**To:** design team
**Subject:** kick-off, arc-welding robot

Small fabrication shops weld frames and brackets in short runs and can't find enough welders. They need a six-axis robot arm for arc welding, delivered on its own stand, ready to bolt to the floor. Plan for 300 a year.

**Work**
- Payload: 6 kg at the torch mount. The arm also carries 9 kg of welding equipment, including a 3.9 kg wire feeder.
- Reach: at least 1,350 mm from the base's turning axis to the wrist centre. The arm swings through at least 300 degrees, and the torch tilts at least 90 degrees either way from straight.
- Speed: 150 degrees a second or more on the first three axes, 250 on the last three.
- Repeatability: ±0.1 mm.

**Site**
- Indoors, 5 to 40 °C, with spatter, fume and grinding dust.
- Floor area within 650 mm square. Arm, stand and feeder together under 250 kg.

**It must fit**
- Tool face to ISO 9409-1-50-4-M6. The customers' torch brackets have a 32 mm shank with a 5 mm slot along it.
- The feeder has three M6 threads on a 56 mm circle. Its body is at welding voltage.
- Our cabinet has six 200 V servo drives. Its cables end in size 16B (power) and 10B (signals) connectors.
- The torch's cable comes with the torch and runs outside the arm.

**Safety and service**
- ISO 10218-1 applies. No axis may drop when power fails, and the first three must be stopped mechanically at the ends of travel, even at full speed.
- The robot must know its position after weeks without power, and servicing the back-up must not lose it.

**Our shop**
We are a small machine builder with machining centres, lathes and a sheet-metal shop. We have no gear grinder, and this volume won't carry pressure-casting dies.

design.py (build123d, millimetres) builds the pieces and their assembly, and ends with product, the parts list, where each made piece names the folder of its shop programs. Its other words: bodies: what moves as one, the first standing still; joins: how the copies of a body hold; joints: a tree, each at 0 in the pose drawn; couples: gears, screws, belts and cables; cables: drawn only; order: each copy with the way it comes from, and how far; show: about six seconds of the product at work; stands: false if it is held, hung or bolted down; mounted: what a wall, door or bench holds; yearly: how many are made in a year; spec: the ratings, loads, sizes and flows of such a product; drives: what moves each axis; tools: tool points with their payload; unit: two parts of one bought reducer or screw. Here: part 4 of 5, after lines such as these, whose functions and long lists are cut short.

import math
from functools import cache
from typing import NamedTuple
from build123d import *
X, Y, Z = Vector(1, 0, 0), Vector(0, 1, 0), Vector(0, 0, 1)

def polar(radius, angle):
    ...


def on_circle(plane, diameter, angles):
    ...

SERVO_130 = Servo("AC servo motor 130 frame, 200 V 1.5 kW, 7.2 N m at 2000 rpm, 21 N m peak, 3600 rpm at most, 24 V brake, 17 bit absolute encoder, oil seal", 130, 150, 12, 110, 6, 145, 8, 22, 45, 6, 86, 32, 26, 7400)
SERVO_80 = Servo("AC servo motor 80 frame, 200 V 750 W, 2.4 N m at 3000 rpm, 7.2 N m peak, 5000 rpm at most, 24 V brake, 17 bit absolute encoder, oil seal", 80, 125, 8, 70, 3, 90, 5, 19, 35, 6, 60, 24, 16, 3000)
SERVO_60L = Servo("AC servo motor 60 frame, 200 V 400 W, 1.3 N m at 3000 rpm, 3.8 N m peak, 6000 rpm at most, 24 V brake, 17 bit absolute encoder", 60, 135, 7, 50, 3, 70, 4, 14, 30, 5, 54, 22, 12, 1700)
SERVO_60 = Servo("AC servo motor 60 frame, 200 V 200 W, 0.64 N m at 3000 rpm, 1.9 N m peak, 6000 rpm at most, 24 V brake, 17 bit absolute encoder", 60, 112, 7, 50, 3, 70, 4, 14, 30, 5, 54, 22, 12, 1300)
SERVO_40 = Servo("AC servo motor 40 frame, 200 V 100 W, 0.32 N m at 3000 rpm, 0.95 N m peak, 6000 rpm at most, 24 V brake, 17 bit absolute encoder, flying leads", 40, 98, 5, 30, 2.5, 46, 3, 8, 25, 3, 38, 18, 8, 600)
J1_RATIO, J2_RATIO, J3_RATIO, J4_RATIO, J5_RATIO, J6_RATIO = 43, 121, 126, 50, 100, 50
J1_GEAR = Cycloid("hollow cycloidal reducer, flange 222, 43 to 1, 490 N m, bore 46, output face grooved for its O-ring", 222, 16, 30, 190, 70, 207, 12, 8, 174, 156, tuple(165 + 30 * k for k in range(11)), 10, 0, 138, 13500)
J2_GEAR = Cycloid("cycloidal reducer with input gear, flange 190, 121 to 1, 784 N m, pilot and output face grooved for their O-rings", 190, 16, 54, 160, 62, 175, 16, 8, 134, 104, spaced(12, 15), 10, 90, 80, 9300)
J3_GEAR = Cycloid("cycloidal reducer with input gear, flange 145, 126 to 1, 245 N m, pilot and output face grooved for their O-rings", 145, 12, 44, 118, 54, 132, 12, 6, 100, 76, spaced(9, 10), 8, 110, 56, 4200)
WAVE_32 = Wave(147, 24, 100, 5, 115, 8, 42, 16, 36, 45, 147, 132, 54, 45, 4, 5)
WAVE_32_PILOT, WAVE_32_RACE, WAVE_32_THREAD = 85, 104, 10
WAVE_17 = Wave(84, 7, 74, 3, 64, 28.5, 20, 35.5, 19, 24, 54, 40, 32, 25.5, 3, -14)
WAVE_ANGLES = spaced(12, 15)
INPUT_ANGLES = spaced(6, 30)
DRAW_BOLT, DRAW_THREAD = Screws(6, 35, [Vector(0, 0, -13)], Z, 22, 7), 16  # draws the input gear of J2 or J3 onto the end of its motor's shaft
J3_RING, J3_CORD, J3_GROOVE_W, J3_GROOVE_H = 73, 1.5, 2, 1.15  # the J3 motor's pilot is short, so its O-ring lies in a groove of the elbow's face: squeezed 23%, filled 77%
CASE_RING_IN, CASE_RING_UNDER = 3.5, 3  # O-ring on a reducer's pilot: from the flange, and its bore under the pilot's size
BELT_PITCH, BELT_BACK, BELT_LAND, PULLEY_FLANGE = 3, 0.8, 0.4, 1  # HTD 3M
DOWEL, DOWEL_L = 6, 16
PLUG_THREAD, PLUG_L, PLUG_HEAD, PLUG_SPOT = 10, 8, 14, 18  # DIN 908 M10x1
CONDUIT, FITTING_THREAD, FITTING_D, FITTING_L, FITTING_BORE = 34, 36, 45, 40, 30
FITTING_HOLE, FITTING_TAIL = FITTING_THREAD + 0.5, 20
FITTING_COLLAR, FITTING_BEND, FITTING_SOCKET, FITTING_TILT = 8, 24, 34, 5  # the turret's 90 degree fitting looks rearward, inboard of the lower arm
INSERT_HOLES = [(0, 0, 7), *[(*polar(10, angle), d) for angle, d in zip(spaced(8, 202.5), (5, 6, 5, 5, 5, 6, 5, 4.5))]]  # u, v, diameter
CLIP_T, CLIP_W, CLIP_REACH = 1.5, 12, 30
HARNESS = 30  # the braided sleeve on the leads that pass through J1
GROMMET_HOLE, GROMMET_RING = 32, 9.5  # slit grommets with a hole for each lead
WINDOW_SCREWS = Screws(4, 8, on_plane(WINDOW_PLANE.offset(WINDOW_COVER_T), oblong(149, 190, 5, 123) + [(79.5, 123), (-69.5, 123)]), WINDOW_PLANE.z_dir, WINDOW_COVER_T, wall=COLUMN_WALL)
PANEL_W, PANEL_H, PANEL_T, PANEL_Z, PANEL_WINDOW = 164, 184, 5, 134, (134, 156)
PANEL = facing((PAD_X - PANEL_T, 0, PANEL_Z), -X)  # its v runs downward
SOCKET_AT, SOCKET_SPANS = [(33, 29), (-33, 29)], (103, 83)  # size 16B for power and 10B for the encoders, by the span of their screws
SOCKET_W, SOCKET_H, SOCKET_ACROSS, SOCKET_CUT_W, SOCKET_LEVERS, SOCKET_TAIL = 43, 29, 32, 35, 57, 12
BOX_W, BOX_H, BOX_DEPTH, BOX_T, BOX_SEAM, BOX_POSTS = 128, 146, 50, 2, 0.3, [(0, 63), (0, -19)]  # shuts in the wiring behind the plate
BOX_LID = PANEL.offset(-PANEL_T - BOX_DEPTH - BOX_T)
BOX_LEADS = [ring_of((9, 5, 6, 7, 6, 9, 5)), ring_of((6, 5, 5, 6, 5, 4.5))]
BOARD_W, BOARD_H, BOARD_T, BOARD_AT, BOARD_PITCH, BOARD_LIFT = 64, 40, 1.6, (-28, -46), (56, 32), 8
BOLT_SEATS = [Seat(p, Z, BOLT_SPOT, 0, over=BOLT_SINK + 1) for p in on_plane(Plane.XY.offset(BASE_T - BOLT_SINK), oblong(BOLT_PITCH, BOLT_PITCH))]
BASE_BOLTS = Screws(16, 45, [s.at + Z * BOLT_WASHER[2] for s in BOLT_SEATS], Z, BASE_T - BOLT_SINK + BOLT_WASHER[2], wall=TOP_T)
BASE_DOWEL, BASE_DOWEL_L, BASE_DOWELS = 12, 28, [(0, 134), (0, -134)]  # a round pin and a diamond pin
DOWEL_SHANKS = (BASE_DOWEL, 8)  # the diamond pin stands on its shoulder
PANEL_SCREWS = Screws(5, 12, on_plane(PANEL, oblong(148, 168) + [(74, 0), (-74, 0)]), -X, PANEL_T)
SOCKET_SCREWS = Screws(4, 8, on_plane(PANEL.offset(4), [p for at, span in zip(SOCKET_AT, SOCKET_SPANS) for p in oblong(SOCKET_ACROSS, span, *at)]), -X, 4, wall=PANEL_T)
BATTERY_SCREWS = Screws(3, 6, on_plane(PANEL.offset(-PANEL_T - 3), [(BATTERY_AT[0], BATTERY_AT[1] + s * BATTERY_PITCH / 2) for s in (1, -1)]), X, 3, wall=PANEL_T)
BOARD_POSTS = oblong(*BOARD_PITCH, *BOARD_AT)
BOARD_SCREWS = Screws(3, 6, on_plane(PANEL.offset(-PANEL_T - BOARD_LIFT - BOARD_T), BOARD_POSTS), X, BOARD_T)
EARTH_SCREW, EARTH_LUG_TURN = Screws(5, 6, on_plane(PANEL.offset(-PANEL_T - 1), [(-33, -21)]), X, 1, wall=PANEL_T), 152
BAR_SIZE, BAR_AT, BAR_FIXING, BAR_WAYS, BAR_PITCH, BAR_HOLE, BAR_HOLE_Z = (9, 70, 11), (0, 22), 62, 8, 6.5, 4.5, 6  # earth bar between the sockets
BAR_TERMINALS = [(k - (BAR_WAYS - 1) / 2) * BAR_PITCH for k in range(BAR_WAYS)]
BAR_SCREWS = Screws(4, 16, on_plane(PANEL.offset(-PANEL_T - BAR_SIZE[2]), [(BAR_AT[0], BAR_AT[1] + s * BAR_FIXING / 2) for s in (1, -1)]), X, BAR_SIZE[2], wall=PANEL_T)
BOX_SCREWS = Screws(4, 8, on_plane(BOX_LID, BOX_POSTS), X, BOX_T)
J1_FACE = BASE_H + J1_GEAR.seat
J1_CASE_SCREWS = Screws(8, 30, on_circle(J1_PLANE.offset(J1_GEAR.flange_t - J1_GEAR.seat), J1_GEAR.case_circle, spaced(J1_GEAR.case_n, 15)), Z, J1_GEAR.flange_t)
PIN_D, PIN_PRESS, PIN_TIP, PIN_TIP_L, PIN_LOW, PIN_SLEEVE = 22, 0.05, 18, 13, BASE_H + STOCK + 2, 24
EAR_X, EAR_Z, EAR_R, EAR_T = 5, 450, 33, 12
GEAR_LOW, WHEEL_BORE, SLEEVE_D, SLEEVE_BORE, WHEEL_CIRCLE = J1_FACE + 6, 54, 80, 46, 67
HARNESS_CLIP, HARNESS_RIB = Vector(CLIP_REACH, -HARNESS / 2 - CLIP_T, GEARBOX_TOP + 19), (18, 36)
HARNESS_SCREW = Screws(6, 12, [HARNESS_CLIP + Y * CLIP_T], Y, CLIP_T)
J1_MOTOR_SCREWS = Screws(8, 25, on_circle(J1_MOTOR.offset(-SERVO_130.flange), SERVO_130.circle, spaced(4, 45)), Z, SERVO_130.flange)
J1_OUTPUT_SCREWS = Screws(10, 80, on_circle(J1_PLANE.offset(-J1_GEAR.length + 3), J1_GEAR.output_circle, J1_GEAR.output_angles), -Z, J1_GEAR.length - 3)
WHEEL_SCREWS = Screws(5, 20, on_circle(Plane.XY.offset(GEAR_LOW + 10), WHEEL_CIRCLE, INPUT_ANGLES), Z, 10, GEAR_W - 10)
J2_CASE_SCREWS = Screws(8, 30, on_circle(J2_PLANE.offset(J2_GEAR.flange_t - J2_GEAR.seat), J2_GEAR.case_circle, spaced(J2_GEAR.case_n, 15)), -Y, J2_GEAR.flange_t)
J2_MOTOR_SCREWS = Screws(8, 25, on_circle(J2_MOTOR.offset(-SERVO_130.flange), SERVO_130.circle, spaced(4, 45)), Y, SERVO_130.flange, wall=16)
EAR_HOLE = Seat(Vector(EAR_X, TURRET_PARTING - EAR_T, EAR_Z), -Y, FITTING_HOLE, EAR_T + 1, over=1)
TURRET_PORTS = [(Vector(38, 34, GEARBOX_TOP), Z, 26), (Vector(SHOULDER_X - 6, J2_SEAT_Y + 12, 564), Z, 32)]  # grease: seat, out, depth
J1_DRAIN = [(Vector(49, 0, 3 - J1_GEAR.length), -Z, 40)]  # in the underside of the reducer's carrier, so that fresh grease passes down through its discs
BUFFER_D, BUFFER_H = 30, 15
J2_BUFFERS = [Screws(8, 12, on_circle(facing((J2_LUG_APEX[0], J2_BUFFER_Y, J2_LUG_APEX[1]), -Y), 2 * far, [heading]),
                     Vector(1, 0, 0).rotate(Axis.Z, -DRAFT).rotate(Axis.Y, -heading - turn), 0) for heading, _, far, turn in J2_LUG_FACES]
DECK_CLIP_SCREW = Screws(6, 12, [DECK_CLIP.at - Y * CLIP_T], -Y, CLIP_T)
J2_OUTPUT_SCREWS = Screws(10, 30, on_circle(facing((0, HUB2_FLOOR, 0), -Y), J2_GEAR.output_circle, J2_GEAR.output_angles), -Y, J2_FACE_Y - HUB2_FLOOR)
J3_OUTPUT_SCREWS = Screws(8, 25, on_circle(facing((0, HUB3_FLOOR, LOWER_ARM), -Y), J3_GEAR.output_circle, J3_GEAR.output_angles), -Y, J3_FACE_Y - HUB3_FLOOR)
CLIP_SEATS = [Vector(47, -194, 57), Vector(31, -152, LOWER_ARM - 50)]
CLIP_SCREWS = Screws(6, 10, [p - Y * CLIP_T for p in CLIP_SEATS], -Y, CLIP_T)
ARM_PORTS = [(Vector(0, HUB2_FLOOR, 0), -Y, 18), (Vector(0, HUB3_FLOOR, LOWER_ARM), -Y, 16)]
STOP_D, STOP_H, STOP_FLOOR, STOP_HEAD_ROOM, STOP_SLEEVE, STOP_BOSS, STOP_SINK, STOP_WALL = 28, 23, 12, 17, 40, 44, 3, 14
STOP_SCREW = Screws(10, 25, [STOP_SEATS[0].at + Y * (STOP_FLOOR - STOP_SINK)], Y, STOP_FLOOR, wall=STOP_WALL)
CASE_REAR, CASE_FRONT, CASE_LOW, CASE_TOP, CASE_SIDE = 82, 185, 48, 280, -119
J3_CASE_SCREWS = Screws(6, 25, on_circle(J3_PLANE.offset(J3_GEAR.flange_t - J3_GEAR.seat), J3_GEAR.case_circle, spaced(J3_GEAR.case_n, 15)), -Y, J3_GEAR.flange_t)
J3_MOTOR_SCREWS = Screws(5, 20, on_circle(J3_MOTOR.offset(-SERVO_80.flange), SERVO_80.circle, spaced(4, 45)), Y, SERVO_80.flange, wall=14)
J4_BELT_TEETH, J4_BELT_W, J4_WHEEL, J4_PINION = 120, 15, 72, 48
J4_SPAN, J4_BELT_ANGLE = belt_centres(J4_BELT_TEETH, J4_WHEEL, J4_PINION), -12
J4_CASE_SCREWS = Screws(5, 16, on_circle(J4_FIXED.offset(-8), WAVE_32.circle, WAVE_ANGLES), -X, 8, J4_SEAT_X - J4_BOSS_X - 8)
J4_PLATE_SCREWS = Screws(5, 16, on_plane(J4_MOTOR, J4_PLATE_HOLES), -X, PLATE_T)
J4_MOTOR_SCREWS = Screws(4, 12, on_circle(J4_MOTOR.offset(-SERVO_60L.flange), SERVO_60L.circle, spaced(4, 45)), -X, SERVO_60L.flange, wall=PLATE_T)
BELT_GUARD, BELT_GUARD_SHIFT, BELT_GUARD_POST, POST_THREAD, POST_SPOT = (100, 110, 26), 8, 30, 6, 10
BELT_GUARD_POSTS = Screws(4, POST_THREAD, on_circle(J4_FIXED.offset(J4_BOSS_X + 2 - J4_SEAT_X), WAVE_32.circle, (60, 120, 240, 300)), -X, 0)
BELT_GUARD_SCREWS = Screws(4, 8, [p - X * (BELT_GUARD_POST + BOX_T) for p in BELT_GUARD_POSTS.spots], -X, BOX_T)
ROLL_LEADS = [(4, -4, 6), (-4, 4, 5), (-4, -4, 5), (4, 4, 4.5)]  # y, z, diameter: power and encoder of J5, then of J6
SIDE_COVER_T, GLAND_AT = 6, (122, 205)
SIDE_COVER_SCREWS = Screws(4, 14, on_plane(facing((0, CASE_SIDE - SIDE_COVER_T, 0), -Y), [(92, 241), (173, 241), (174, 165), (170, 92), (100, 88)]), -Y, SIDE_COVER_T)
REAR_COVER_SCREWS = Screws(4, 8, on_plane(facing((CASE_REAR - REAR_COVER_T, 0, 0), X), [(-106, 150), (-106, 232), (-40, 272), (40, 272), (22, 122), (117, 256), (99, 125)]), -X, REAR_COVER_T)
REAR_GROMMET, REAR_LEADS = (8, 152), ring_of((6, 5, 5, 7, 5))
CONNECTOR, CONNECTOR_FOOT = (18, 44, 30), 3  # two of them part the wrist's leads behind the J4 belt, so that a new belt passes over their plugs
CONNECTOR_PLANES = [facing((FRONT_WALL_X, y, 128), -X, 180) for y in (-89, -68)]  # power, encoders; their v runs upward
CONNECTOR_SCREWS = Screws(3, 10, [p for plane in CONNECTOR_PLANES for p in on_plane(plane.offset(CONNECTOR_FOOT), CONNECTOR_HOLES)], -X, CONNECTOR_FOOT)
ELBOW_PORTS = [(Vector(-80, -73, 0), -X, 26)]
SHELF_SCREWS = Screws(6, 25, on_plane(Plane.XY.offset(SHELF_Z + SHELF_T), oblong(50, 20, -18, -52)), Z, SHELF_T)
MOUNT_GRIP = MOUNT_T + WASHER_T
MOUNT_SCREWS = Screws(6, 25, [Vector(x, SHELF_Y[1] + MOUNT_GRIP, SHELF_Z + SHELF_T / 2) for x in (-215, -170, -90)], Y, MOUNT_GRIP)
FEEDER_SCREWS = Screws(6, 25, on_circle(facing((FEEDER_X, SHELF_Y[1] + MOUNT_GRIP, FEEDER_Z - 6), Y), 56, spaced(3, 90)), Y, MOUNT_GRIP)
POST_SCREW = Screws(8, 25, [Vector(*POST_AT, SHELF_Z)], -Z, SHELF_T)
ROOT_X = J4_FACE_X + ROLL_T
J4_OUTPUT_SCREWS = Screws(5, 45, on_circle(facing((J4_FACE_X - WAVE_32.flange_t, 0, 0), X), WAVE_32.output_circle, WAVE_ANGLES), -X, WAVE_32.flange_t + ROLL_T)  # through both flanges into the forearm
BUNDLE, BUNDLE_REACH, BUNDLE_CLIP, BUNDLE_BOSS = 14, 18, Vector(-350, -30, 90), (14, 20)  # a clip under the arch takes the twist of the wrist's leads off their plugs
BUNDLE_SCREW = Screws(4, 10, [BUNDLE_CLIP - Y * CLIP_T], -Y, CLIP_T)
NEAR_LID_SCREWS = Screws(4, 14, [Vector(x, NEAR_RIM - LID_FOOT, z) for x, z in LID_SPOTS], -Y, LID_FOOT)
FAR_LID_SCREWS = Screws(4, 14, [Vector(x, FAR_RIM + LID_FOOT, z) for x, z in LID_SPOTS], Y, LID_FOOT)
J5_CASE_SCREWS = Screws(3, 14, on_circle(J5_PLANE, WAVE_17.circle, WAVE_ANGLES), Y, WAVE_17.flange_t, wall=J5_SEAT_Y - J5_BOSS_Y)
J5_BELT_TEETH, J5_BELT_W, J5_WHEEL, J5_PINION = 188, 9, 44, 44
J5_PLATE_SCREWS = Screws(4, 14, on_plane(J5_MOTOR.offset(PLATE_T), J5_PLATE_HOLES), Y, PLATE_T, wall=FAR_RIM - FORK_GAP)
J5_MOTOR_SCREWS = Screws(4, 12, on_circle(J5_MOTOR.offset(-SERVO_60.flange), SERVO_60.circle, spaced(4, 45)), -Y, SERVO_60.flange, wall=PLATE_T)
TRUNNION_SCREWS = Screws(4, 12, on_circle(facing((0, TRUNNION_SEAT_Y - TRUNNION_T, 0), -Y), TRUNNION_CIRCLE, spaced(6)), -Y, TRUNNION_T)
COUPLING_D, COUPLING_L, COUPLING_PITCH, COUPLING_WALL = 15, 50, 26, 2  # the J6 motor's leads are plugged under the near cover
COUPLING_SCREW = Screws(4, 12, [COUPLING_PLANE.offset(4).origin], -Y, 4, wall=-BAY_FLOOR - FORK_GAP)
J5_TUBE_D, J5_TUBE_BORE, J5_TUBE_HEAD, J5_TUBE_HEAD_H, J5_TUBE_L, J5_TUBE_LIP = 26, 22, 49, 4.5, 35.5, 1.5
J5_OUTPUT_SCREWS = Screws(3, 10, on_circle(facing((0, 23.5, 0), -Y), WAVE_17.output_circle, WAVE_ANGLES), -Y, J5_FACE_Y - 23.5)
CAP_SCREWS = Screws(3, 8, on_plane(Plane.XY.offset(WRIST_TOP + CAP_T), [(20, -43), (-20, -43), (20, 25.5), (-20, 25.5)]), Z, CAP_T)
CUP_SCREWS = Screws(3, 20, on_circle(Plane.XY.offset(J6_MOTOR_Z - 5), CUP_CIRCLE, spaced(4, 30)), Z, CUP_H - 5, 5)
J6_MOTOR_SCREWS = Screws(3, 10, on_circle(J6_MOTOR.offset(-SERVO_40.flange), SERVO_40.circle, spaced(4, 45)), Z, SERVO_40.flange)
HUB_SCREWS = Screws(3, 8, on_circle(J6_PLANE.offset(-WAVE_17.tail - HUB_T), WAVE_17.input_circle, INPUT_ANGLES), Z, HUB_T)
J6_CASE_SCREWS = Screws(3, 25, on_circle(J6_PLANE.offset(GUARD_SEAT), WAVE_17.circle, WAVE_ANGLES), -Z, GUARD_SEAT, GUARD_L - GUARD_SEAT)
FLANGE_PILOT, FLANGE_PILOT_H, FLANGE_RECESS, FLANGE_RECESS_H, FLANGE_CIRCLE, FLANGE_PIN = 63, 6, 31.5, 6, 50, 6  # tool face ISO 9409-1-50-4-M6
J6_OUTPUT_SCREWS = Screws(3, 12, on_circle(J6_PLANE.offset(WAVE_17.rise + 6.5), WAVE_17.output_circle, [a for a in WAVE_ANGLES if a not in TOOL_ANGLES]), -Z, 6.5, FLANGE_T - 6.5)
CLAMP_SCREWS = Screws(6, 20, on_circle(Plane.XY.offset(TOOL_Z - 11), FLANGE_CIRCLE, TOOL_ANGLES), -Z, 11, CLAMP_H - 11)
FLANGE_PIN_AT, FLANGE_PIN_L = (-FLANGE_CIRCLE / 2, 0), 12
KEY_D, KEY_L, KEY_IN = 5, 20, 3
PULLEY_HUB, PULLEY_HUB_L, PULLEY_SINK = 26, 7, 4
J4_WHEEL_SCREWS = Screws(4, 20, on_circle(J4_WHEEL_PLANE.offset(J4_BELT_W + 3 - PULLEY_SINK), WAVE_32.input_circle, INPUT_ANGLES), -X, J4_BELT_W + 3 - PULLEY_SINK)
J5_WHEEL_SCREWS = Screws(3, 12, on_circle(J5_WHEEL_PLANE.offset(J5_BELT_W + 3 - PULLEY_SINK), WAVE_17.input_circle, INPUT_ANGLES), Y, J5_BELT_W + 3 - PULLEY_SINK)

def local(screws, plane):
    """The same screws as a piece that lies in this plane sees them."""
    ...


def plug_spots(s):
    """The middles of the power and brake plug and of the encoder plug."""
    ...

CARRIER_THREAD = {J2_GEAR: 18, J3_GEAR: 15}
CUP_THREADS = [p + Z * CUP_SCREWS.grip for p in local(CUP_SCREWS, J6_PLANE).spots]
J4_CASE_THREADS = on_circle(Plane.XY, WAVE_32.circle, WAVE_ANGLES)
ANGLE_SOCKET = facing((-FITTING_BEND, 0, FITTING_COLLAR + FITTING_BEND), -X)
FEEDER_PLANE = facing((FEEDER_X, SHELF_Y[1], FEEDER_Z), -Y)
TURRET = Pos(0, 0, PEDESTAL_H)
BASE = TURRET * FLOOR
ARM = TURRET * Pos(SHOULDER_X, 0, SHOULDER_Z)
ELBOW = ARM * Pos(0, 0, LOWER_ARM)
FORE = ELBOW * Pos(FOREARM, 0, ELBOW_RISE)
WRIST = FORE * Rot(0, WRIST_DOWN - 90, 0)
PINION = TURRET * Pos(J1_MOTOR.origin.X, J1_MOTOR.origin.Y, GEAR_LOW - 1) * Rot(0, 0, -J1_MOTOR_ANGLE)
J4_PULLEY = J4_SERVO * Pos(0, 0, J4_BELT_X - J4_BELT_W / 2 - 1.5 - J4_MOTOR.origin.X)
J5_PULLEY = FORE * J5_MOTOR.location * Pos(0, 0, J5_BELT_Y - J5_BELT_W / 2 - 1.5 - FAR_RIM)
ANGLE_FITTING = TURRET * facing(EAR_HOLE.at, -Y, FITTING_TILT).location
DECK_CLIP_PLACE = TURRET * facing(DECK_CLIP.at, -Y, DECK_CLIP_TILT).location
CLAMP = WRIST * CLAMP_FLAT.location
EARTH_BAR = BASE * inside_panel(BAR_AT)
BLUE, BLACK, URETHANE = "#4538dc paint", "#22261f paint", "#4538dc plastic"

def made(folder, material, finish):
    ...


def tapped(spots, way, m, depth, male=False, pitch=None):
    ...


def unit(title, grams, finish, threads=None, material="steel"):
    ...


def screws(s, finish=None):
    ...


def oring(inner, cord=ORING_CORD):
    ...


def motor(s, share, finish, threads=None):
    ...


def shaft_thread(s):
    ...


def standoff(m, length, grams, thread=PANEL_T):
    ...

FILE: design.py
def grommet(leads):
    return unit(f"slit rubber grommet for a {GROMMET_HOLE} mm hole, gripping {len(leads)} leads", 8, "black rubber", material="rubber NBR")


def sleeve(bore, outside, length, grams, finish):
    return unit(f"polyurethane tube {outside} x {(outside - bore) / 2:g}, 90 Shore A, cut {length} long", grams, finish, material="polyurethane rubber")


def cycloid(g, share, finish, threads=None):
    return unit(g.title, share * g.grams, finish, threads, "alloy steel")


def output_threads(w):
    return tapped(on_circle(Plane.XY.offset(w.rise), w.output_circle, WAVE_ANGLES), -Z, w.m, 7)


def input_threads(w):
    return tapped(on_circle(Plane.XY.offset(-w.tail), w.input_circle, INPUT_ANGLES), Z, w.input_m, w.tail - w.depth - 0.4)


def pulley(teeth, width, hole, grams, threads=None):
    return unit(f"timing pulley HTD 3M, {teeth} teeth, {width} mm belt, {hole}", grams, "aluminium", threads, "aluminium 6061")


def belt(teeth, width):
    return {**unit(f"timing belt round-tooth 3 mm, {width} wide, endless, {BELT_PITCH * teeth} long, {teeth} teeth", teeth * width / 150, "black rubber", material="rubber"), "flexible": True}


J4_WAVE = f"strain wave reducer size 32 with hollow shaft 36 and crossed roller bearing, {J4_RATIO}:1, 76 N m, tilting moment 580 N m"
J5_WAVE = f"strain wave reducer size 17 with hollow shaft 19 and crossed roller bearing, {J5_RATIO}:1, 24 N m"
J6_WAVE = f"strain wave reducer size 17 with centred, tapped motor face and crossed roller bearing, {J6_RATIO}:1, 16 N m"
BEARING = "sealed deep groove ball bearing 6808-2RS, 40 x 52 x 7"
FEEDER = "welding wire feeder with pancake motor 24 V 80 W"
GREASE_PLUG = unit("screw plug DIN908 M10x1 with captive seal", 6, "zinc steel", tapped([Vector()], -Z, PLUG_THREAD, PLUG_L, True, 1))
FITTING_MALE = tapped([Vector()], -Z, FITTING_THREAD, FITTING_TAIL, True, 1.5)
LOCK_NUT = unit("lock nut M36 x 1.5", 8, "black plastic", tapped([Vector()], Z, FITTING_THREAD, 6, False, 1.5), "PA6")
WASHER = unit("large washer ISO 7093, 6.4 x 18 x 1.6", 3, "zinc steel")
SET_THREAD = tapped([Vector(0, SERVO_60.shaft / 2, -PULLEY_HUB_L / 2)], Y, 4, 6)

# name: the body that it moves with, copies, what it is
PIECES = {
    "Pedestal top": ("base", 1, made("pedestal_top", "mild steel S235", BLACK)),
    "Pedestal leg": ("base", 4, made("pedestal_leg", "mild steel S235", BLACK)),
    "Pedestal foot": ("base", 4, made("pedestal_foot", "mild steel S235", BLACK)),
    "Pedestal rail": ("base", 4, made("pedestal_rail", "mild steel S235", BLACK)),
    "Base": ("base", 1, made("base", "ductile iron", BLUE)),
    "Base dowel": ("base", 1, {"bought": f"ISO2338 {BASE_DOWEL}x{BASE_DOWEL_L}"}),
    "Base diamond pin": ("base", 1, unit(f"shouldered diamond locating pin {BASE_DOWEL}, shank {DOWEL_SHANKS[1]}, {BASE_DOWEL_L} long, hardened", 14, "ground steel")),
    "Base washer": ("base", len(BOLT_SEATS), {"bought": f"ISO7089 M{BASE_BOLTS.m}", "finish": BLUE}),
    "Base bolt": ("base", len(BASE_BOLTS.spots), screws(BASE_BOLTS, BLUE)),
    "Connector plate": ("base", 1, made("connector_plate", "mild steel S235", "zinc steel")),
    "Connector plate screw": ("base", len(PANEL_SCREWS.spots), screws(PANEL_SCREWS)),
    "Base window cover": ("base", 1, made("base_window_cover", "aluminium 5052-H32", BLUE)),
    "Base window cover screw": ("base", len(WINDOW_SCREWS.spots), screws(WINDOW_SCREWS, BLUE)),
    "Power socket": ("base", 1, unit("heavy-duty panel socket size 16B, keyed, 40 poles and earth, 16 A 500 V, motor power and brakes", 230, "grey paint", material="aluminium")),
    "Encoder socket": ("base", 1, unit("heavy-duty panel socket size 10B, keyed, 42 poles and earth, 10 A 250 V, encoders", 180, "grey paint", material="aluminium")),
    "Socket screw": ("base", len(SOCKET_SCREWS.spots), screws(SOCKET_SCREWS)),
    "Board standoff": ("base", len(BOARD_POSTS), standoff(BOARD_SCREWS.m, BOARD_LIFT, 2)),
    "Battery board": ("base", 1, made("battery_board", "FR4", "green plastic")),
    "Board screw": ("base", len(BOARD_SCREWS.spots), screws(BOARD_SCREWS)),
    "Battery pack": ("base", 1, unit("encoder battery pack 3.6 V 5.2 Ah, two primary ER14505 cells in a case, with PTC fuse and keyed plug", 55, "grey plastic", material="ABS")),
    "Battery screw": ("base", len(BATTERY_SCREWS.spots), screws(BATTERY_SCREWS)),
    "Earth lug": ("base", 1, unit("toothed ring terminal M5, 2.5 mm2", 1, "tin", material="copper")),
    "Earth screw": ("base", len(EARTH_SCREW.spots), screws(EARTH_SCREW)),
    "Earth bar": ("base", 1, unit(f"brass earth bar, {BAR_WAYS} screw terminals for 0.5 to 6 mm2", 45, "brass", material="brass")),
    "Earth bar screw": ("base", len(BAR_SCREWS.spots), screws(BAR_SCREWS)),
    "Box standoff": ("base", len(BOX_POSTS), standoff(BOX_SCREWS.m, BOX_DEPTH, 17)),
    "Terminal box": ("base", 1, made("terminal_box", "aluminium 5052-H32", BLUE)),
    "Box screw": ("base", len(BOX_SCREWS.spots), screws(BOX_SCREWS)),
    "Power grommet": ("base", 1, grommet(BOX_LEADS[0])),
    "Encoder grommet": ("base", 1, grommet(BOX_LEADS[1])),
    "J1 reducer case": ("base", 1, cycloid(J1_GEAR, 0.22, BLUE)),
    "J1 reducer carrier": ("turret", 1, cycloid(J1_GEAR, 0.63, "bright steel", tapped([J1_DRAIN[0][0]], Z, PLUG_THREAD, PLUG_L + 2, pitch=1))),
    "J1 output seal": ("turret", 1, oring(J1_GEAR.oring)),
    "J1 dowel": ("turret", 1, {"bought": f"ISO2338 {DOWEL}x{DOWEL_L}"}),
    "J1 case screw": ("base", len(J1_CASE_SCREWS.spots), screws(J1_CASE_SCREWS, BLUE)),
    "J1 reducer input": ("J1 input", 1, cycloid(J1_GEAR, 0.15, "bright steel", tapped(on_circle(Plane.XY.offset(GEAR_LOW - J1_FACE), WHEEL_CIRCLE, INPUT_ANGLES), -Z, WHEEL_SCREWS.m, 13))),
    "J1 shaft seal": ("J1 input", 1, unit("rotary shaft seal 45 x 62 x 8, type A, nbr", 25, "black rubber", material="rubber")),
    "Centre gear": ("J1 input", 1, made("centre_gear", "case-hardening steel 16MnCr5", "bright steel")),
    "Centre gear screw": ("J1 input", len(WHEEL_SCREWS.spots), screws(WHEEL_SCREWS)),
    "Turret": ("turret", 1, made("turret", "ductile iron", BLUE)),
    "Base cable tube": ("turret", 1, made("base_cable_tube", "alloy steel 42CrMo4", "blackened steel")),
    "Harness liner": ("turret", 1, made("harness_liner", "acetal (POM)", "white plastic")),
    "Harness clip": ("turret", 1, unit(f"lined P clip DIN 3016, {HARNESS} mm, band 12 wide, M6", 20, "zinc steel")),
    "Harness clip screw": ("turret", 1, screws(HARNESS_SCREW)),
    "J1 output screw": ("turret", len(J1_OUTPUT_SCREWS.spots), screws(J1_OUTPUT_SCREWS)),
    "Stop pin": ("turret", 1, made("stop_pin", "structural steel S355", "blackened steel")),
    "Stop sleeve": ("turret", 1, sleeve(PIN_TIP, PIN_SLEEVE, PIN_TIP_L, 3, URETHANE)),
    "J2 buffer": ("turret", len(J2_BUFFERS), unit(f"polyurethane stop buffer {BUFFER_D} x {BUFFER_H} on a steel plate with M8 stud", 30, URETHANE, tapped([Vector()], -Z, 8, J2_BUFFERS[0].length, True), "polyurethane rubber")),
    "J1 motor": ("turret", 1, motor(SERVO_130, 0.8, "black paint")),
    "J1 motor rotor": ("J1 rotor", 1, motor(SERVO_130, 0.2, "bright steel", shaft_thread(SERVO_130))),
    "J1 motor seal": ("turret", 1, oring(SERVO_130.pilot)),
    "Pinion": ("J1 rotor", 1, made("pinion", "case-hardening steel 16MnCr5", "bright steel")),
    "Pinion set screw": ("J1 rotor", 1, {"bought": "ISO4026 M5x8"}),
    "J1 motor screw": ("turret", len(J1_MOTOR_SCREWS.spots), screws(J1_MOTOR_SCREWS)),
    "Turret grease plug": ("turret", len(TURRET_PORTS), GREASE_PLUG),
    "J1 drain plug": ("turret", len(J1_DRAIN), GREASE_PLUG),
    "J2 case seal": ("turret", 1, oring(J2_GEAR.body - CASE_RING_UNDER)),
    "J2 reducer case": ("turret", 1, cycloid(J2_GEAR, 0.32, BLUE)),
    "J2 reducer carrier": ("lower arm", 1, cycloid(J2_GEAR, 0.655, "bright steel", tapped(on_circle(Plane.XY, J2_GEAR.output_circle, J2_GEAR.output_angles), -Z, J2_GEAR.output_m, CARRIER_THREAD[J2_GEAR]))),
    "J2 output seal": ("lower arm", 1, oring(J2_GEAR.oring)),
    "J2 dowel": ("lower arm", 1, {"bought": f"ISO2338 {DOWEL}x{DOWEL_L}"}),
    "J2 input gear": ("J2 rotor", 1, cycloid(J2_GEAR, 0.025, "ground steel")),
    "J2 draw bolt": ("J2 rotor", 1, screws(DRAW_BOLT)),
    "J2 case screw": ("turret", len(J2_CASE_SCREWS.spots), screws(J2_CASE_SCREWS)),
    "J2 motor": ("turret", 1, motor(SERVO_130, 0.8, "black paint")),
    "J2 motor rotor": ("J2 rotor", 1, motor(SERVO_130, 0.2, "bright steel", shaft_thread(SERVO_130))),
    "J2 motor seal": ("turret", 1, oring(SERVO_130.pilot)),
    "J2 motor screw": ("turret", len(J2_MOTOR_SCREWS.spots), screws(J2_MOTOR_SCREWS)),
    "Turret conduit fitting": ("turret", 1, unit("conduit elbow fitting 90 degrees AD34.5, M36 x 1.5", 70, "black plastic", FITTING_MALE, "PA6")),
    "Turret lock nut": ("turret", 1, LOCK_NUT),
    "Deck clip": ("turret", 1, unit("P clip DIN 3016, 34 mm, band 12 wide, M6, black", 22, "blackened steel")),
    "Deck clip screw": ("turret", 1, screws(DECK_CLIP_SCREW, BLUE)),
    "Lower arm": ("lower arm", 1, made("lower_arm", "ductile iron", BLUE)),
    "J2 output screw": ("lower arm", len(J2_OUTPUT_SCREWS.spots), screws(J2_OUTPUT_SCREWS, BLUE)),
    "J3 output screw": ("lower arm", len(J3_OUTPUT_SCREWS.spots), screws(J3_OUTPUT_SCREWS, BLUE)),
    "Arm grease plug": ("lower arm", len(ARM_PORTS), GREASE_PLUG),
    "Conduit clip": ("lower arm", 2, unit("P clip DIN 3016, 34 mm, band 12 wide, M6", 22, "zinc steel")),
    "Clip screw": ("lower arm", len(CLIP_SCREWS.spots), screws(CLIP_SCREWS)),
    "Stop bush": ("lower arm", 1, made("stop_bush", "steel C45", "blackened steel")),
    "J3 stop sleeve": ("lower arm", 1, sleeve(STOP_D, STOP_SLEEVE, STOP_H - STOP_SINK, 15, URETHANE)),
    "Stop screw": ("lower arm", 1, screws(STOP_SCREW)),
    "Elbow housing": ("elbow", 1, made("elbow_housing", "aluminium A356", BLUE)),
    "J3 case seal": ("elbow", 1, oring(J3_GEAR.body - CASE_RING_UNDER)),
    "J3 reducer case": ("elbow", 1, cycloid(J3_GEAR, 0.32, BLUE)),
    "J3 reducer carrier": ("lower arm", 1, cycloid(J3_GEAR, 0.655, "bright steel", tapped(on_circle(Plane.XY, J3_GEAR.output_circle, J3_GEAR.output_angles), -Z, J3_GEAR.output_m, CARRIER_THREAD[J3_GEAR]))),
    "J3 output seal": ("lower arm", 1, oring(J3_GEAR.oring)),
    "J3 dowel": ("lower arm", 1, {"bought": f"ISO2338 {DOWEL}x{DOWEL_L}"}),
    "J3 input gear": ("J3 rotor", 1, cycloid(J3_GEAR, 0.025, "ground steel")),
    "J3 draw bolt": ("J3 rotor", 1, screws(DRAW_BOLT)),
    "J3 case screw": ("elbow", len(J3_CASE_SCREWS.spots), screws(J3_CASE_SCREWS)),
    "J3 motor": ("elbow", 1, motor(SERVO_80, 0.8, "black paint")),
    "J3 motor rotor": ("J3 rotor", 1, motor(SERVO_80, 0.2, "bright steel", shaft_thread(SERVO_80))),
    "J3 motor seal": ("elbow", 1, oring(J3_RING, J3_CORD)),
    "J3 motor screw": ("elbow", len(J3_MOTOR_SCREWS.spots), screws(J3_MOTOR_SCREWS)),
    "Elbow grease plug": ("elbow", len(ELBOW_PORTS), GREASE_PLUG),
    "J4 reducer housing": ("elbow", 1, unit(J4_WAVE, 2100, "grey steel", tapped(J4_CASE_THREADS, Z, WAVE_32.m, WAVE_32_THREAD))),
    "J4 reducer output": ("forearm", 1, unit(J4_WAVE, 1850, "bright steel")),
    "J4 reducer input": ("J4 input", 1, unit(J4_WAVE, 450, "bright steel", input_threads(WAVE_32))),
    "J4 case screw": ("elbow", len(J4_CASE_SCREWS.spots), screws(J4_CASE_SCREWS)),
    "J4 reducer pulley": ("J4 input", 1, pulley(J4_WHEEL, J4_BELT_W, "pilot 54, six holes", 105)),
    "J4 pulley screw": ("J4 input", len(J4_WHEEL_SCREWS.spots), screws(J4_WHEEL_SCREWS)),
    "J4 motor": ("elbow", 1, motor(SERVO_60L, 0.8, "black paint")),
    "J4 motor rotor": ("J4 rotor", 1, motor(SERVO_60L, 0.2, "bright steel")),
    "Roll motor plate": ("elbow", 1, made("roll_motor_plate", "mild steel S235", "zinc steel")),
    "J4 motor screw": ("elbow", len(J4_MOTOR_SCREWS.spots), screws(J4_MOTOR_SCREWS)),
    "J4 plate screw": ("elbow", len(J4_PLATE_SCREWS.spots), screws(J4_PLATE_SCREWS)),
    "J4 motor pulley": ("J4 rotor", 1, pulley(J4_PINION, J4_BELT_W, "bore 14, keyway", 75, SET_THREAD)),
    "J4 set screw": ("J4 rotor", 1, {"bought": "ISO4026 M4x6"}),
    "J4 belt": ("elbow", 1, belt(J4_BELT_TEETH, J4_BELT_W)),
    "Guard standoff": ("elbow", len(BELT_GUARD_POSTS.spots), standoff(BELT_GUARD_POSTS.m, BELT_GUARD_POST, 11, POST_THREAD)),
    "Belt guard": ("elbow", 1, made("belt_guard", "aluminium 5052-H32", "aluminium")),
    "Belt guard screw": ("elbow", len(BELT_GUARD_SCREWS.spots), screws(BELT_GUARD_SCREWS)),
    "Roll grommet": ("elbow", 1, grommet(ROLL_LEADS)),
    "Elbow rear cover": ("elbow", 1, made("elbow_rear_cover", "aluminium 5052-H32", BLUE)),

    "Elbow belt cover": ("elbow", 1, made("elbow_belt_cover", "aluminium 5052-H32", BLUE)),
    "Grommet": ("elbow", 1, grommet(REAR_LEADS)),
    "Motor collar": ("elbow", 1, made("motor_collar", "rubber NBR", "black rubber")),
    "Wrist connector": ("elbow", 1, unit("latched connector pair on a foot, keyed, 14 poles, 10 A 250 V, motor power, earth and brakes", 35, "black plastic", material="PA6")),
    "Wrist encoder connector": ("elbow", 1, unit("shielded connector pair on a foot, metal shells with clamps for the shields, latched, keyed, 15 poles, 3 A 60 V, encoders", 70, "nickel", material="zinc")),
    "Connector screw": ("elbow", len(CONNECTOR_SCREWS.spots), screws(CONNECTOR_SCREWS)),
    "Rear cover screw": ("elbow", len(REAR_COVER_SCREWS.spots), screws(REAR_COVER_SCREWS)),
    "Elbow side cover": ("elbow", 1, made("elbow_side_cover", "aluminium 5052-H32", BLUE)),
    "Side cover screw": ("elbow", len(SIDE_COVER_SCREWS.spots), screws(SIDE_COVER_SCREWS, BLUE)),
    "Elbow conduit fitting": ("elbow", 1, unit("conduit fitting AD34.5, M36 x 1.5", 45, "black plastic", FITTING_MALE, "PA6")),
    "Sealing insert": ("elbow", 1, unit("slit multiple sealing insert for an M36 fitting, nine leads of 4.5 to 7 mm", 9, "black rubber", material="rubber NBR")),
    "Elbow lock nut": ("elbow", 1, LOCK_NUT),
    "Feeder shelf": ("elbow", 1, made("feeder_shelf", "aluminium 6061-T6", BLUE)),
    "Shelf screw": ("elbow", len(SHELF_SCREWS.spots), screws(SHELF_SCREWS)),
    "Liner post": ("elbow", 1, made("liner_post", "aluminium 6061-T6", "aluminium")),
    "Post screw": ("elbow", len(POST_SCREW.spots), screws(POST_SCREW)),
    "Feeder mount": ("elbow", 1, made("feeder_mount", "phenolic laminate", "#7c4650 plastic")),
    "Mount screw": ("elbow", len(MOUNT_SCREWS.spots), screws(MOUNT_SCREWS)),
    "Wire feeder": ("elbow", 1, unit(FEEDER, 3900, "#cfc8d2 paint", tapped([p + Z * MOUNT_GRIP for p in local(FEEDER_SCREWS, FEEDER_PLANE).spots], Z, 6, 13), "aluminium")),
    "Feeder screw": ("elbow", len(FEEDER_SCREWS.spots), screws(FEEDER_SCREWS)),
    "Mount washer": ("elbow", len(MOUNT_SCREWS.spots), WASHER),
    "Feeder washer": ("elbow", len(FEEDER_SCREWS.spots), WASHER),
    "Roll flange": ("forearm", 1, made("roll_flange", "aluminium 6061-T6", BLUE)),
    "J4 output screw": ("forearm", len(J4_OUTPUT_SCREWS.spots), screws(J4_OUTPUT_SCREWS)),
    "Roll cable tube": ("forearm", 1, made("roll_cable_tube", "aluminium 6061-T6", "aluminium")),
    "Root dowel": ("forearm", 2, {"bought": f"ISO2338 {DOWEL}x{DOWEL_L}"}),
    "Forearm": ("forearm", 1, made("forearm", "aluminium A356", BLUE)),
    "Lead clip": ("forearm", 1, unit(f"lined P clip DIN 3016, {BUNDLE} mm, band 12 wide, M4", 9, "zinc steel")),
    "Lead clip screw": ("forearm", 1, screws(BUNDLE_SCREW)),
    "J5 reducer housing": ("forearm", 1, unit(J5_WAVE, 680, "grey steel")),
    "J5 reducer output": ("wrist", 1, unit(J5_WAVE, 200, "bright steel", output_threads(WAVE_17))),
    "J5 reducer input": ("J5 input", 1, unit(J5_WAVE, 120, "bright steel", input_threads(WAVE_17))),
    "J5 case screw": ("forearm", len(J5_CASE_SCREWS.spots), screws(J5_CASE_SCREWS)),
    "J5 reducer pulley": ("J5 input", 1, pulley(J5_WHEEL, J5_BELT_W, "pilot 32, six holes", 28)),
    "J5 pulley screw": ("J5 input", len(J5_WHEEL_SCREWS.spots), screws(J5_WHEEL_SCREWS)),
    "J5 motor": ("forearm", 1, motor(SERVO_60, 0.8, "black paint")),
    "J5 motor rotor": ("J5 rotor", 1, motor(SERVO_60, 0.2, "bright steel")),
    "Bend motor plate": ("forearm", 1, made("bend_motor_plate", "mild steel S235", "zinc steel")),
    "J5 motor screw": ("forearm", len(J5_MOTOR_SCREWS.spots), screws(J5_MOTOR_SCREWS)),
    "J5 plate screw": ("forearm", len(J5_PLATE_SCREWS.spots), screws(J5_PLATE_SCREWS)),
    "J5 motor pulley": ("J5 rotor", 1, pulley(J5_PINION, J5_BELT_W, "bore 14, keyway", 45, SET_THREAD)),
    "J5 set screw": ("J5 rotor", 1, {"bought": "ISO4026 M4x6"}),
    "J5 belt": ("forearm", 1, belt(J5_BELT_TEETH, J5_BELT_W)),
    "Trunnion": ("forearm", 1, made("trunnion", "steel C45", "blackened steel")),
    "Trunnion screw": ("forearm", len(TRUNNION_SCREWS.spots), screws(TRUNNION_SCREWS)),
    "Bearing inner ring": ("forearm", 1, unit(BEARING, 15, "ground steel", material="bearing steel")),
    "Bearing outer ring": ("wrist", 1, unit(BEARING, 18, "ground steel", material="bearing steel")),
    "Coupling clip": ("forearm", 1, unit(f"twin clip for two {COUPLING_D} mm rounds, M4", 4, "black plastic", material="PA6")),
    "J6 coupling": ("forearm", 1, unit(f"in-line round connector pair, {COUPLING_D} mm, keyed, 7 poles, 5 A 250 V", 20, "black plastic", material="PA6")),
    "J6 encoder coupling": ("forearm", 1, unit(f"shielded in-line round connector pair, {COUPLING_D} mm, metal shells, A-coded, 8 poles, 2 A 30 V", 30, "nickel", material="zinc")),
    "Coupling screw": ("forearm", 1, screws(COUPLING_SCREW)),
    "Near cover": ("forearm", 1, made("near_cover", "aluminium A356", "black paint")),
    "Near cover screw": ("forearm", len(NEAR_LID_SCREWS.spots), screws(NEAR_LID_SCREWS, "blackened steel")),
    "Far cover": ("forearm", 1, made("far_cover", "aluminium A356", BLUE)),
    "Far cover screw": ("forearm", len(FAR_LID_SCREWS.spots), screws(FAR_LID_SCREWS, BLUE)),
    "Wrist body": ("wrist", 1, made("wrist_body", "aluminium A356", BLUE)),
    "J5 output screw": ("wrist", len(J5_OUTPUT_SCREWS.spots), screws(J5_OUTPUT_SCREWS)),
    "Wrist cable tube": ("wrist", 1, made("wrist_cable_tube", "aluminium 6061-T6", "aluminium")),
    "Lead grip": ("wrist", 1, unit(f"slit sealing insert {J5_TUBE_BORE} mm, two leads of 4.5 and 5 mm", 3, "black rubber", material="rubber NBR")),
    "Wrist cap": ("wrist", 1, made("wrist_cap", "aluminium 5052-H32", BLUE)),
    "Cap screw": ("wrist", len(CAP_SCREWS.spots), screws(CAP_SCREWS, BLUE)),
    "J6 motor": ("wrist", 1, motor(SERVO_40, 0.8, "black paint")),
    "J6 motor rotor": ("J6 rotor", 1, motor(SERVO_40, 0.2, "bright steel")),
    "Twist motor cup": ("wrist", 1, made("twist_motor_cup", "aluminium 6061-T6", "aluminium")),
    "J6 motor screw": ("wrist", len(J6_MOTOR_SCREWS.spots), screws(J6_MOTOR_SCREWS)),
    "Cup screw": ("wrist", len(CUP_SCREWS.spots), screws(CUP_SCREWS)),
    "Twist hub": ("J6 rotor", 1, made("twist_hub", "steel C45", "blackened steel")),
    "Hub screw": ("J6 rotor", len(HUB_SCREWS.spots), screws(HUB_SCREWS)),
    "Hub set screw": ("J6 rotor", 1, {"bought": "ISO4026 M3x5"}),
    "J6 reducer housing": ("wrist", 1, unit(J6_WAVE, 680, "grey steel", tapped(CUP_THREADS, Z, CUP_SCREWS.m, 6.5))),
    "J6 reducer output": ("flange", 1, unit(J6_WAVE, 200, "bright steel", output_threads(WAVE_17))),
    "J6 reducer input": ("J6 rotor", 1, unit(J6_WAVE, 120, "bright steel", input_threads(WAVE_17))),
    "Guard ring": ("wrist", 1, made("guard_ring", "steel C45", "blackened steel")),
    "J6 case screw": ("wrist", len(J6_CASE_SCREWS.spots), screws(J6_CASE_SCREWS)),
    "Tool flange": ("flange", 1, made("tool_flange", "steel C45", "blackened steel")),
    "J6 output screw": ("flange", len(J6_OUTPUT_SCREWS.spots), screws(J6_OUTPUT_SCREWS)),
    "Flange pin": ("flange", 1, {"bought": f"ISO2338 {FLANGE_PIN}x{FLANGE_PIN_L}"}),
    "Torch clamp": ("flange", 1, made("torch_clamp", "aluminium 6061-T6", "black anodised")),
    "Clamp screw": ("flange", len(CLAMP_SCREWS.spots), screws(CLAMP_SCREWS, "blackened steel")),
    "Torch set screw": ("flange", 1, {"bought": "ISO4026 M8x12"}),
    "Torch key": ("flange", 1, {"bought": f"ISO2338 {KEY_D}x{KEY_L}"}),
}


def copies(*names):
    return [f"{name}-{k + 1}" for name in names for k in range(PIECES[name][1])]


def body_of(body):
    return copies(*[name for name, row in PIECES.items() if row[0] == body])


def at(link, *point):
    return [round(v, 3) for v in (link * Pos(*point)).position]


def along(link, *way):
    return [round(v, 5) for v in ((link * Pos(*way)).position - link.position).normalized()]


def hinge(name, on, moves, link, axis=(0, 0, 1), **more):
    return {"name": name, "type": "hinge", "on": on, "moves": moves, "at": at(link, 0, 0, 0), "axis": along(link, *axis), **more}


def put(names, way=None, travel=60, link=Location()):
    return {"put": copies(*names.split(", ")), **({"from": along(link, *way), "travel": travel} if way else {})}


def drive_in(name, link, s):
    return put(name, s.out, s.length + 10, link)


def built_aside(name, steps, way, travel, link=Location()):
    return [{"group": name, "steps": steps}, {"put": ["@" + name], "from": along(link, *way), "travel": travel}]


def motor_with(joint, way, *steps):
    """A motor with its seal or plate and pulley, fitted from the side that its shaft points to."""
    return [put(f"{joint} motor, {joint} motor rotor"), *[put(step, way, 50) if isinstance(step, str) else step for step in steps]]


def reducer(joint, parts):
    return ", ".join(f"{joint} {part}" for part in parts)


def sealed_reducer(joint):
    """A cycloidal reducer with the O-ring stretched over its pilot."""
    return built_aside(f"{joint} reducer", [put(reducer(joint, CYCLOID_PARTS)), {**put(f"{joint} case seal"), "in_place": "opened"}], -Y, 60)


CYCLOID_PARTS = ("reducer case", "reducer carrier")
WAVE_PARTS = ("reducer housing", "reducer output", "reducer input")

# Screws are of grade 12.9 and set with thread locker; those of the J2 and J3 motors, whose holes end in the grease, with sealing grade.
# The A356 links come from the foundry heat treated to T6. In and on aluminium, M3 is tightened to 1.2 N m, M4 to 3, M5 to 6 and M6 to 10.
# Covers are set on liquid sealant. The leads are pulled in, tied and plugged before the covers close; this is left out of the order
ORDER = [
    put("Pedestal foot"), put("Pedestal leg", Z), put("Pedestal rail", Z, 160), put("Pedestal top", Z), put("Base dowel", Z), put("Base diamond pin", Z),
    *built_aside("base", [  # on a stand that turns it over for the output screws
        put("Base"), *built_aside("J1 reducer", [put("J1 reducer case, J1 reducer carrier, J1 reducer input"), put("J1 shaft seal", -Z, 20), put("J1 drain plug", -Z, 20)], Z, 60),
        drive_in("J1 case screw", BASE, J1_CASE_SCREWS), put("J1 output seal", Z), put("J1 dowel", Z), put("Centre gear", Z), drive_in("Centre gear screw", TURRET, WHEEL_SCREWS),
        *built_aside("turret", [
            put("Turret"), put("Base cable tube", -Z, 80), put("Harness liner", Z, 140), put("Harness clip", Y, 30), drive_in("Harness clip screw", TURRET, HARNESS_SCREW),
            put("Stop pin", -Z), put("Stop sleeve", -Z, 20), put("Turret conduit fitting", -Y, 90), put("Turret lock nut", Y, 20),
            *[{**drive_in("J2 buffer", TURRET, s), "put": [buffer]} for buffer, s in zip(copies("J2 buffer"), J2_BUFFERS)], put("Deck clip", -Y, 30), drive_in("Deck clip screw", TURRET, DECK_CLIP_SCREW)], Z, 130),
        drive_in("J1 output screw", TURRET, J1_OUTPUT_SCREWS)], Z, 60),
    *[{"put": [copy], "path": [[0, 0, BASE_BOLTS.length + 10], [p.X, p.Y, 0]]} for name in ("Base washer", "Base bolt") for copy, p in zip(copies(name), BASE_BOLTS.spots)],
    *built_aside("J1 drive", motor_with("J1", -Z, "J1 motor seal", "Pinion", put("Pinion set screw", Y, 20, PINION)), Z, 70),
    drive_in("J1 motor screw", TURRET, J1_MOTOR_SCREWS),
    *sealed_reducer("J2"), drive_in("J2 case screw", TURRET, J2_CASE_SCREWS),
    *built_aside("J2 drive", motor_with("J2", -Y, "J2 motor seal", "J2 input gear", "J2 draw bolt"), Y, 130), drive_in("J2 motor screw", TURRET, J2_MOTOR_SCREWS), put("Turret grease plug", Z, 30),
    put("J2 output seal", -Y), put("J2 dowel", -Y), put("Lower arm", -Y, 80), drive_in("J2 output screw", ARM, J2_OUTPUT_SCREWS),
    put("Stop bush", Y, 30), put("J3 stop sleeve", Y, 30), drive_in("Stop screw", ARM, STOP_SCREW),
    *built_aside("elbow", [
        put("Elbow housing"), *sealed_reducer("J3"), drive_in("J3 case screw", ELBOW, J3_CASE_SCREWS), put("J3 output seal", -Y), put("J3 dowel", -Y),
        put("J3 motor seal", Y), *built_aside("J3 drive", motor_with("J3", -Y, "J3 input gear", "J3 draw bolt"), Y, 110), drive_in("J3 motor screw", ELBOW, J3_MOTOR_SCREWS), put("Elbow grease plug", -X, 30)], Y, 50),
    drive_in("J3 output screw", ARM, J3_OUTPUT_SCREWS), put("Arm grease plug", -Y, 30), put("Conduit clip", -Y, 70), drive_in("Clip screw", ARM, CLIP_SCREWS),
    *built_aside("forearm", [
        put("Forearm"), *built_aside("roll flange", [put("Roll flange"), put("Roll cable tube", X, 100), put("Root dowel", X, 20)], -X, 30),
        put(reducer("J4", WAVE_PARTS), -X, 100), drive_in("J4 output screw", FORE, J4_OUTPUT_SCREWS)], X, 100),
    drive_in("J4 case screw", ELBOW, J4_CASE_SCREWS), put("J4 reducer pulley", -X, 90), drive_in("J4 pulley screw", ELBOW, J4_WHEEL_SCREWS),
    *[{**put(connector), "path": [[-15, 0, 0], [0, -90, 0]]} for connector in ("Wrist encoder connector", "Wrist connector")], drive_in("Connector screw", ELBOW, CONNECTOR_SCREWS),
    *built_aside("J4 drive", motor_with("J4", X, "Roll motor plate", drive_in("J4 motor screw", ELBOW, J4_MOTOR_SCREWS), "J4 motor pulley", put("J4 set screw", Y, 20, J4_PULLEY)), -X, 90),
    {**put("J4 belt"), "in_place": "wound"}, drive_in("J4 plate screw", ELBOW, J4_PLATE_SCREWS),  # the belt is endless: it is slipped over the pulleys while the motor is loose
    put("Guard standoff", -X, 90), put("Belt guard", -X, 90), drive_in("Belt guard screw", ELBOW, BELT_GUARD_SCREWS), put("Roll grommet", -X, 60),
    put("Wrist body", X, 130), put(reducer("J5", WAVE_PARTS), Y, 60), drive_in("J5 case screw", FORE, J5_CASE_SCREWS), put("J5 output screw", -Y, 125),
    put("Wrist cable tube", -Y, 70), *built_aside("trunnion", [put("Trunnion"), put("Bearing inner ring, Bearing outer ring", Y, 20)], -Y, 60), drive_in("Trunnion screw", FORE, TRUNNION_SCREWS),
    put("J5 reducer pulley", Y, 20), drive_in("J5 pulley screw", FORE, J5_WHEEL_SCREWS),
    *built_aside("J5 drive", motor_with("J5", Y, "Bend motor plate", drive_in("J5 motor screw", FORE, J5_MOTOR_SCREWS), "J5 motor pulley", put("J5 set screw", Y, 20, J5_PULLEY)), Y, 125),
    {**put("J5 belt"), "in_place": "wound"}, drive_in("J5 plate screw", FORE, J5_PLATE_SCREWS),  # slipped over likewise
    *built_aside("J6 drive", [
        put(reducer("J6", WAVE_PARTS)), put("Twist hub", Z, 20, WRIST), drive_in("Hub screw", WRIST, HUB_SCREWS), put("Twist motor cup", Z, 30, WRIST), drive_in("Cup screw", WRIST, CUP_SCREWS),
        put("J6 motor, J6 motor rotor", Z, 40, WRIST), drive_in("J6 motor screw", WRIST, J6_MOTOR_SCREWS), put("Hub set screw", Y, 40, WRIST)], -Z, 160, WRIST),
    put("Guard ring", -Z, 30, WRIST), drive_in("J6 case screw", WRIST, J6_CASE_SCREWS),
    # Both pins are pressed in on the bench, so that the force doesn't pass through the bearing of J6.
    *built_aside("tool flange", [put("Tool flange"), put("Flange pin", -Z, 20, WRIST)], -Z, 20, WRIST), drive_in("J6 output screw", WRIST, J6_OUTPUT_SCREWS),
    *built_aside("torch clamp", [put("Torch clamp"), put("Torch key", -X, 30, CLAMP)], -Z, 20, WRIST), drive_in("Clamp screw", WRIST, CLAMP_SCREWS), put("Torch set screw", X, 45, CLAMP),
    put("Wrist cap", Z, 20, WRIST), drive_in("Cap screw", WRIST, CAP_SCREWS), put("Lead grip", -Y),
    *built_aside("couplings", [put("Coupling clip"), put("J6 coupling, J6 encoder coupling", X, 40)], -Y, 40), drive_in("Coupling screw", FORE, COUPLING_SCREW), put("Lead clip", -Y, 70), drive_in("Lead clip screw", FORE, BUNDLE_SCREW),
    put("Near cover", -Y, 30), drive_in("Near cover screw", FORE, NEAR_LID_SCREWS), put("Far cover", Y, 50), drive_in("Far cover screw", FORE, FAR_LID_SCREWS),
    *[{"put": copies(half), "path": [[-8, 0, 0], [0, *polar(100 * way, J4_BELT_ANGLE)]]} for half, way in (("Elbow rear cover", -1), ("Elbow belt cover", 1))],
    drive_in("Rear cover screw", ELBOW, REAR_COVER_SCREWS), put("Grommet", -X, 20), {**put("Motor collar"), "in_place": "opened"},
    *built_aside("side cover", [put("Elbow side cover"), put("Elbow conduit fitting", -Y, 30), put("Elbow lock nut", Y, 30), put("Sealing insert", Y, 20)], -Y, 40), drive_in("Side cover screw", ELBOW, SIDE_COVER_SCREWS),
    *built_aside("feeder", [
        put("Feeder shelf"), put("Liner post", Z), drive_in("Post screw", ELBOW, POST_SCREW), put("Feeder mount", Y, 30), put("Mount washer", Y, 10), drive_in("Mount screw", ELBOW, MOUNT_SCREWS),
        put("Wire feeder", -Y, 30), put("Feeder washer", Y, 10), drive_in("Feeder screw", ELBOW, FEEDER_SCREWS)], Z, 30), drive_in("Shelf screw", ELBOW, SHELF_SCREWS),
    *built_aside("connector plate", [
        put("Connector plate"), put("Power socket, Encoder socket", -X, 50, BASE), drive_in("Socket screw", BASE, SOCKET_SCREWS), put("Board standoff", X, 20, BASE), put("Battery board", X, 20, BASE),
        drive_in("Board screw", BASE, BOARD_SCREWS), put("Battery pack", X, 20, BASE), drive_in("Battery screw", BASE, BATTERY_SCREWS), put("Earth lug", X, 20, BASE), drive_in("Earth screw", BASE, EARTH_SCREW),
        put("Earth bar", X, 20, BASE), drive_in("Earth bar screw", BASE, BAR_SCREWS),
        put("Box standoff", X, 20, BASE), put("Terminal box", X, 60, BASE), drive_in("Box screw", BASE, BOX_SCREWS), put("Power grommet, Encoder grommet", X, 20, BASE)], -X, 90, BASE),
    drive_in("Connector plate screw", BASE, PANEL_SCREWS),
    put("Base window cover", WINDOW_SCREWS.out, 30, BASE), drive_in("Base window cover screw", BASE, WINDOW_SCREWS),
]

JOINS = [
    *[[f"Pedestal leg-{k}", other, "weld"] for k in (1, 2, 3, 4) for other in (f"Pedestal foot-{k}", "Pedestal top-1", f"Pedestal rail-{k}", f"Pedestal rail-{k % 4 + 1}")],  # MAG fillets
    *[[pin, "Pedestal top-1", "press"] for pin in copies("Base dowel", "Base diamond pin")],
    *[[f"{j} dowel-1", f"{j} reducer carrier-1", "press"] for j in ("J1", "J2", "J3")],
    *[[pin, "Roll flange-1", "press"] for pin in copies("Root dowel")],
    ["Flange pin-1", "Tool flange-1", "press"], ["Base cable tube-1", "Turret-1", "press"], ["Harness liner-1", "Base cable tube-1", "press"], ["Roll cable tube-1", "Roll flange-1", "press"],
    ["J1 shaft seal-1", "J1 reducer input-1", "press"], ["Stop pin-1", "Turret-1", "press"], ["Stop sleeve-1", "Stop pin-1", "press"], ["J3 stop sleeve-1", "Stop bush-1", "press"],
    ["Wrist cable tube-1", "Wrist body-1", "press"], ["Bearing inner ring-1", "Trunnion-1", "press"], ["Torch key-1", "Torch clamp-1", "press"],
    ["Sealing insert-1", "Elbow conduit fitting-1", "press"], ["Lead grip-1", "Wrist cable tube-1", "press"],
    *[["Motor collar-1", cover, "glue"] for cover in copies("Elbow rear cover", "Elbow belt cover")],  # bedded on the covers' sealant, so that it can't creep along the motor
    *[[coupling, "Coupling clip-1", "clamp"] for coupling in copies("J6 coupling", "J6 encoder coupling")],
    ["Grommet-1", "Elbow rear cover-1", "snap"], ["Roll grommet-1", "Belt guard-1", "snap"], ["Power grommet-1", "Terminal box-1", "snap"], ["Encoder grommet-1", "Terminal box-1", "snap"],
]


def run(body, link, *stations):
    """Stations of a cable on one link: x, y, z and its heading there."""
    return [[body, at(link, *s[:3]), along(link, *s[3:])] for s in stations]


def plug(body, motor_place, s, which, sideways=0):
    """The end of a lead on a motor's plug: 0 power and brake, 1 encoder; on its outer face, or on a side."""
    spot = plug_spots(s)[which] + (Y * (0.75 * s.plug * sideways) if sideways else X * (s.plug / 2))
    return run(body, motor_place, (*spot, *((0, -sideways, 0) if sideways else (-1, 0, 0))))


def cable(d, finish, *runs):
    return {"d": d, "finish": finish, "through": [station for part in runs for station in part]}


def behind_socket(socket, u, v, *stations):
    """A lead that leaves a socket's insert, and its further stations from the socket's middle."""
    return run("base", BASE * PANEL.location * Pos(*SOCKET_AT[socket]), (u, v, -SOCKET_TAIL, 0, 0, -1), *stations)


# From the terminal box's grommets to the turret's clip the harness is free: it lies in a loop of a turn and a half in the base, and rises on the axis.
# The 170 degrees of J1 twist 1100 mm of it, 155 degrees a metre
HARNESS_WAY = (run("base", BASE, (44, 67, 81, 1, -0.3, -0.8), (84, 10, 46, 0.1, -1, -0.1), (26, -83, 85, -1, -0.2, 0.9), (-43, -11, 184, 0, 1, 0.2), (31, 84, 143, 1, 0, -0.7),
                   (84, 3, 78, -0.2, -1, -0.1), (40, -57, 105, -1, -0.4, 1), (0, -32, 165, -0.2, 1, 0.8), (0, 0, 226, 0, 0, 1))
               + run("turret", TURRET, (0, 0, 290, 0, 0, 1), (0, 0, HARNESS_CLIP.Z + 8, 0, 0, 1)))


def riser(socket, hole):
    """From a socket of the base through its grommet and up through J1; in the sleeve all leads lie on its middle line"""
    u, v, _ = BOX_LEADS[socket][hole]
    return behind_socket(socket, u, v, (u, v, -PANEL_T - BOX_DEPTH - BOX_T - 3, 0, 0, -1)) + HARNESS_WAY


def at_bar(way, flank, leaving=1):
    """In a terminal of the earth bar: flank is 1 on the power socket's side; leaving is -1 for a wire that ends there."""
    return run("base", EARTH_BAR, (flank * BAR_SIZE[0] / 2, BAR_TERMINALS[way], BAR_HOLE_Z, flank * leaving, 0, 0.8 * leaving * (flank > 0)))


def earth_core(way, hole):
    """From the earth bar into the jacket of a motor's power lead, at the grommet."""
    u, v, _ = BOX_LEADS[0][hole]
    return at_bar(way, 1) + run("base", BASE * BOX_LID.location * Pos(*SOCKET_AT[0]), (u, v, BOX_T + 3, 0, 0, -1))


CONDUIT_END = CASE_SIDE - SIDE_COVER_T - 6  # on the shoulder in its fitting
CLIP_EYES = [p - X * CLIP_REACH - Y * (CONDUIT / 2 + CLIP_T) for p in CLIP_SEATS]
# The conduit goes rearward and down on the inner side of the lower arm's sweep, passes under it, and hangs in a free loop of 600 mm
# from the deck's clip to the arm's, in which it can slide.
CONDUIT_WAY = (run("turret", ANGLE_FITTING * ANGLE_SOCKET.location, (0, 0, 3, 0, 0, 1), (0, 0, FITTING_SOCKET, 0, 0, 1)) + run("turret", DECK_CLIP_PLACE, (-CLIP_REACH, 0, CONDUIT / 2 + CLIP_T, 0, -1, 0))
               + run("turret", TURRET, (-78, -159, 245, 1, -0.6, 0.25), (189, -217, 423, -0.25, 0.25, 1))
               + run("lower arm", ARM, (*CLIP_EYES[0], -0.15, 0, 1), (0, -200, 170, -0.1, 0.05, 1), (-12, -190, 370, 0, 0.05, 1), (*CLIP_EYES[1], 0, 0, 1))
               + run("elbow", ELBOW, (-26, -236, 76, 0.05, -0.75, 0.66), (58, -286, 152, 0.82, 0.1, 0.55), (GLAND_AT[0], -190, GLAND_AT[1], 0, 1, 0), (GLAND_AT[0], -168, GLAND_AT[1], 0, 1, 0)))
# for each hole of the sealing insert: the socket that its lead comes from, and the hole of that socket's grommet
LEAD_POLES = [(0, 3), (0, 1), (0, 2), (1, 1), (1, 2), (0, 6), (0, 4), (1, 4), (1, 5)]


def to_elbow(hole):
    """From the base through the J1 tube and the conduit into the elbow; in the conduit all leads lie on its middle line"""
    u, v, _ = INSERT_HOLES[hole]
    insert_end = CASE_SIDE - SIDE_COVER_T + FITTING_TAIL
    return (riser(*LEAD_POLES[hole]) + run("turret", TURRET, (EAR_X + u, 3 + v / 2, EAR_Z - 34, 0, 0, 1), (EAR_X + u, -30, EAR_Z + v, 0, -1, 0), (EAR_X, EAR_HOLE.at.Y - FITTING_COLLAR, EAR_Z, 0, -1, 0))
            + CONDUIT_WAY + run("elbow", ELBOW, *[(GLAND_AT[0] + u, y, GLAND_AT[1] + v, 0, 1, 0) for y in (CONDUIT_END, insert_end)]))


def rear_way(hole, rear_hole):
    """On out through the rear cover."""
    u, v, _ = REAR_LEADS[rear_hole]
    y, z = REAR_GROMMET[0] + u, REAR_GROMMET[1] + v
    return to_elbow(hole) + run("elbow", ELBOW, (114 + u / 3, -44, 172 + v, 0, 1, -0.6), (86, y, z, -1, 0, 0), (74, y, z, -1, 0, 0))


def at_connector(lead, end):
    """A wrist lead on its connector, power or encoder: on the top (end 1) or on the plug's underside (-1)."""
    return run("elbow", ELBOW * CONNECTOR_PLANES[lead % 2].location, (0, end * CONNECTOR[1] / 2, 11 + 10 * (lead // 2), 0, -1, 0))


ROLL_COIL_X, ROLL_COIL_R, ROLL_COIL_PITCH, ROLL_COIL_QUARTERS = -468, 40, 14, 13
# x, radius, angle round J4, and the heading there: forward, outward, round
ROLL_COIL = [(ROOT_X - 8, 0, -125, 1, 0, 0), (-490, 22, -76, 1, 0.9, 0.7), (-474, 34, -40, 0.45, 0.35, 1),
             *[(ROLL_COIL_X + ROLL_COIL_PITCH * k / 4, ROLL_COIL_R, 90 * k, ROLL_COIL_PITCH / (math.tau * ROLL_COIL_R), 0, 1) for k in range(ROLL_COIL_QUARTERS + 1)]]
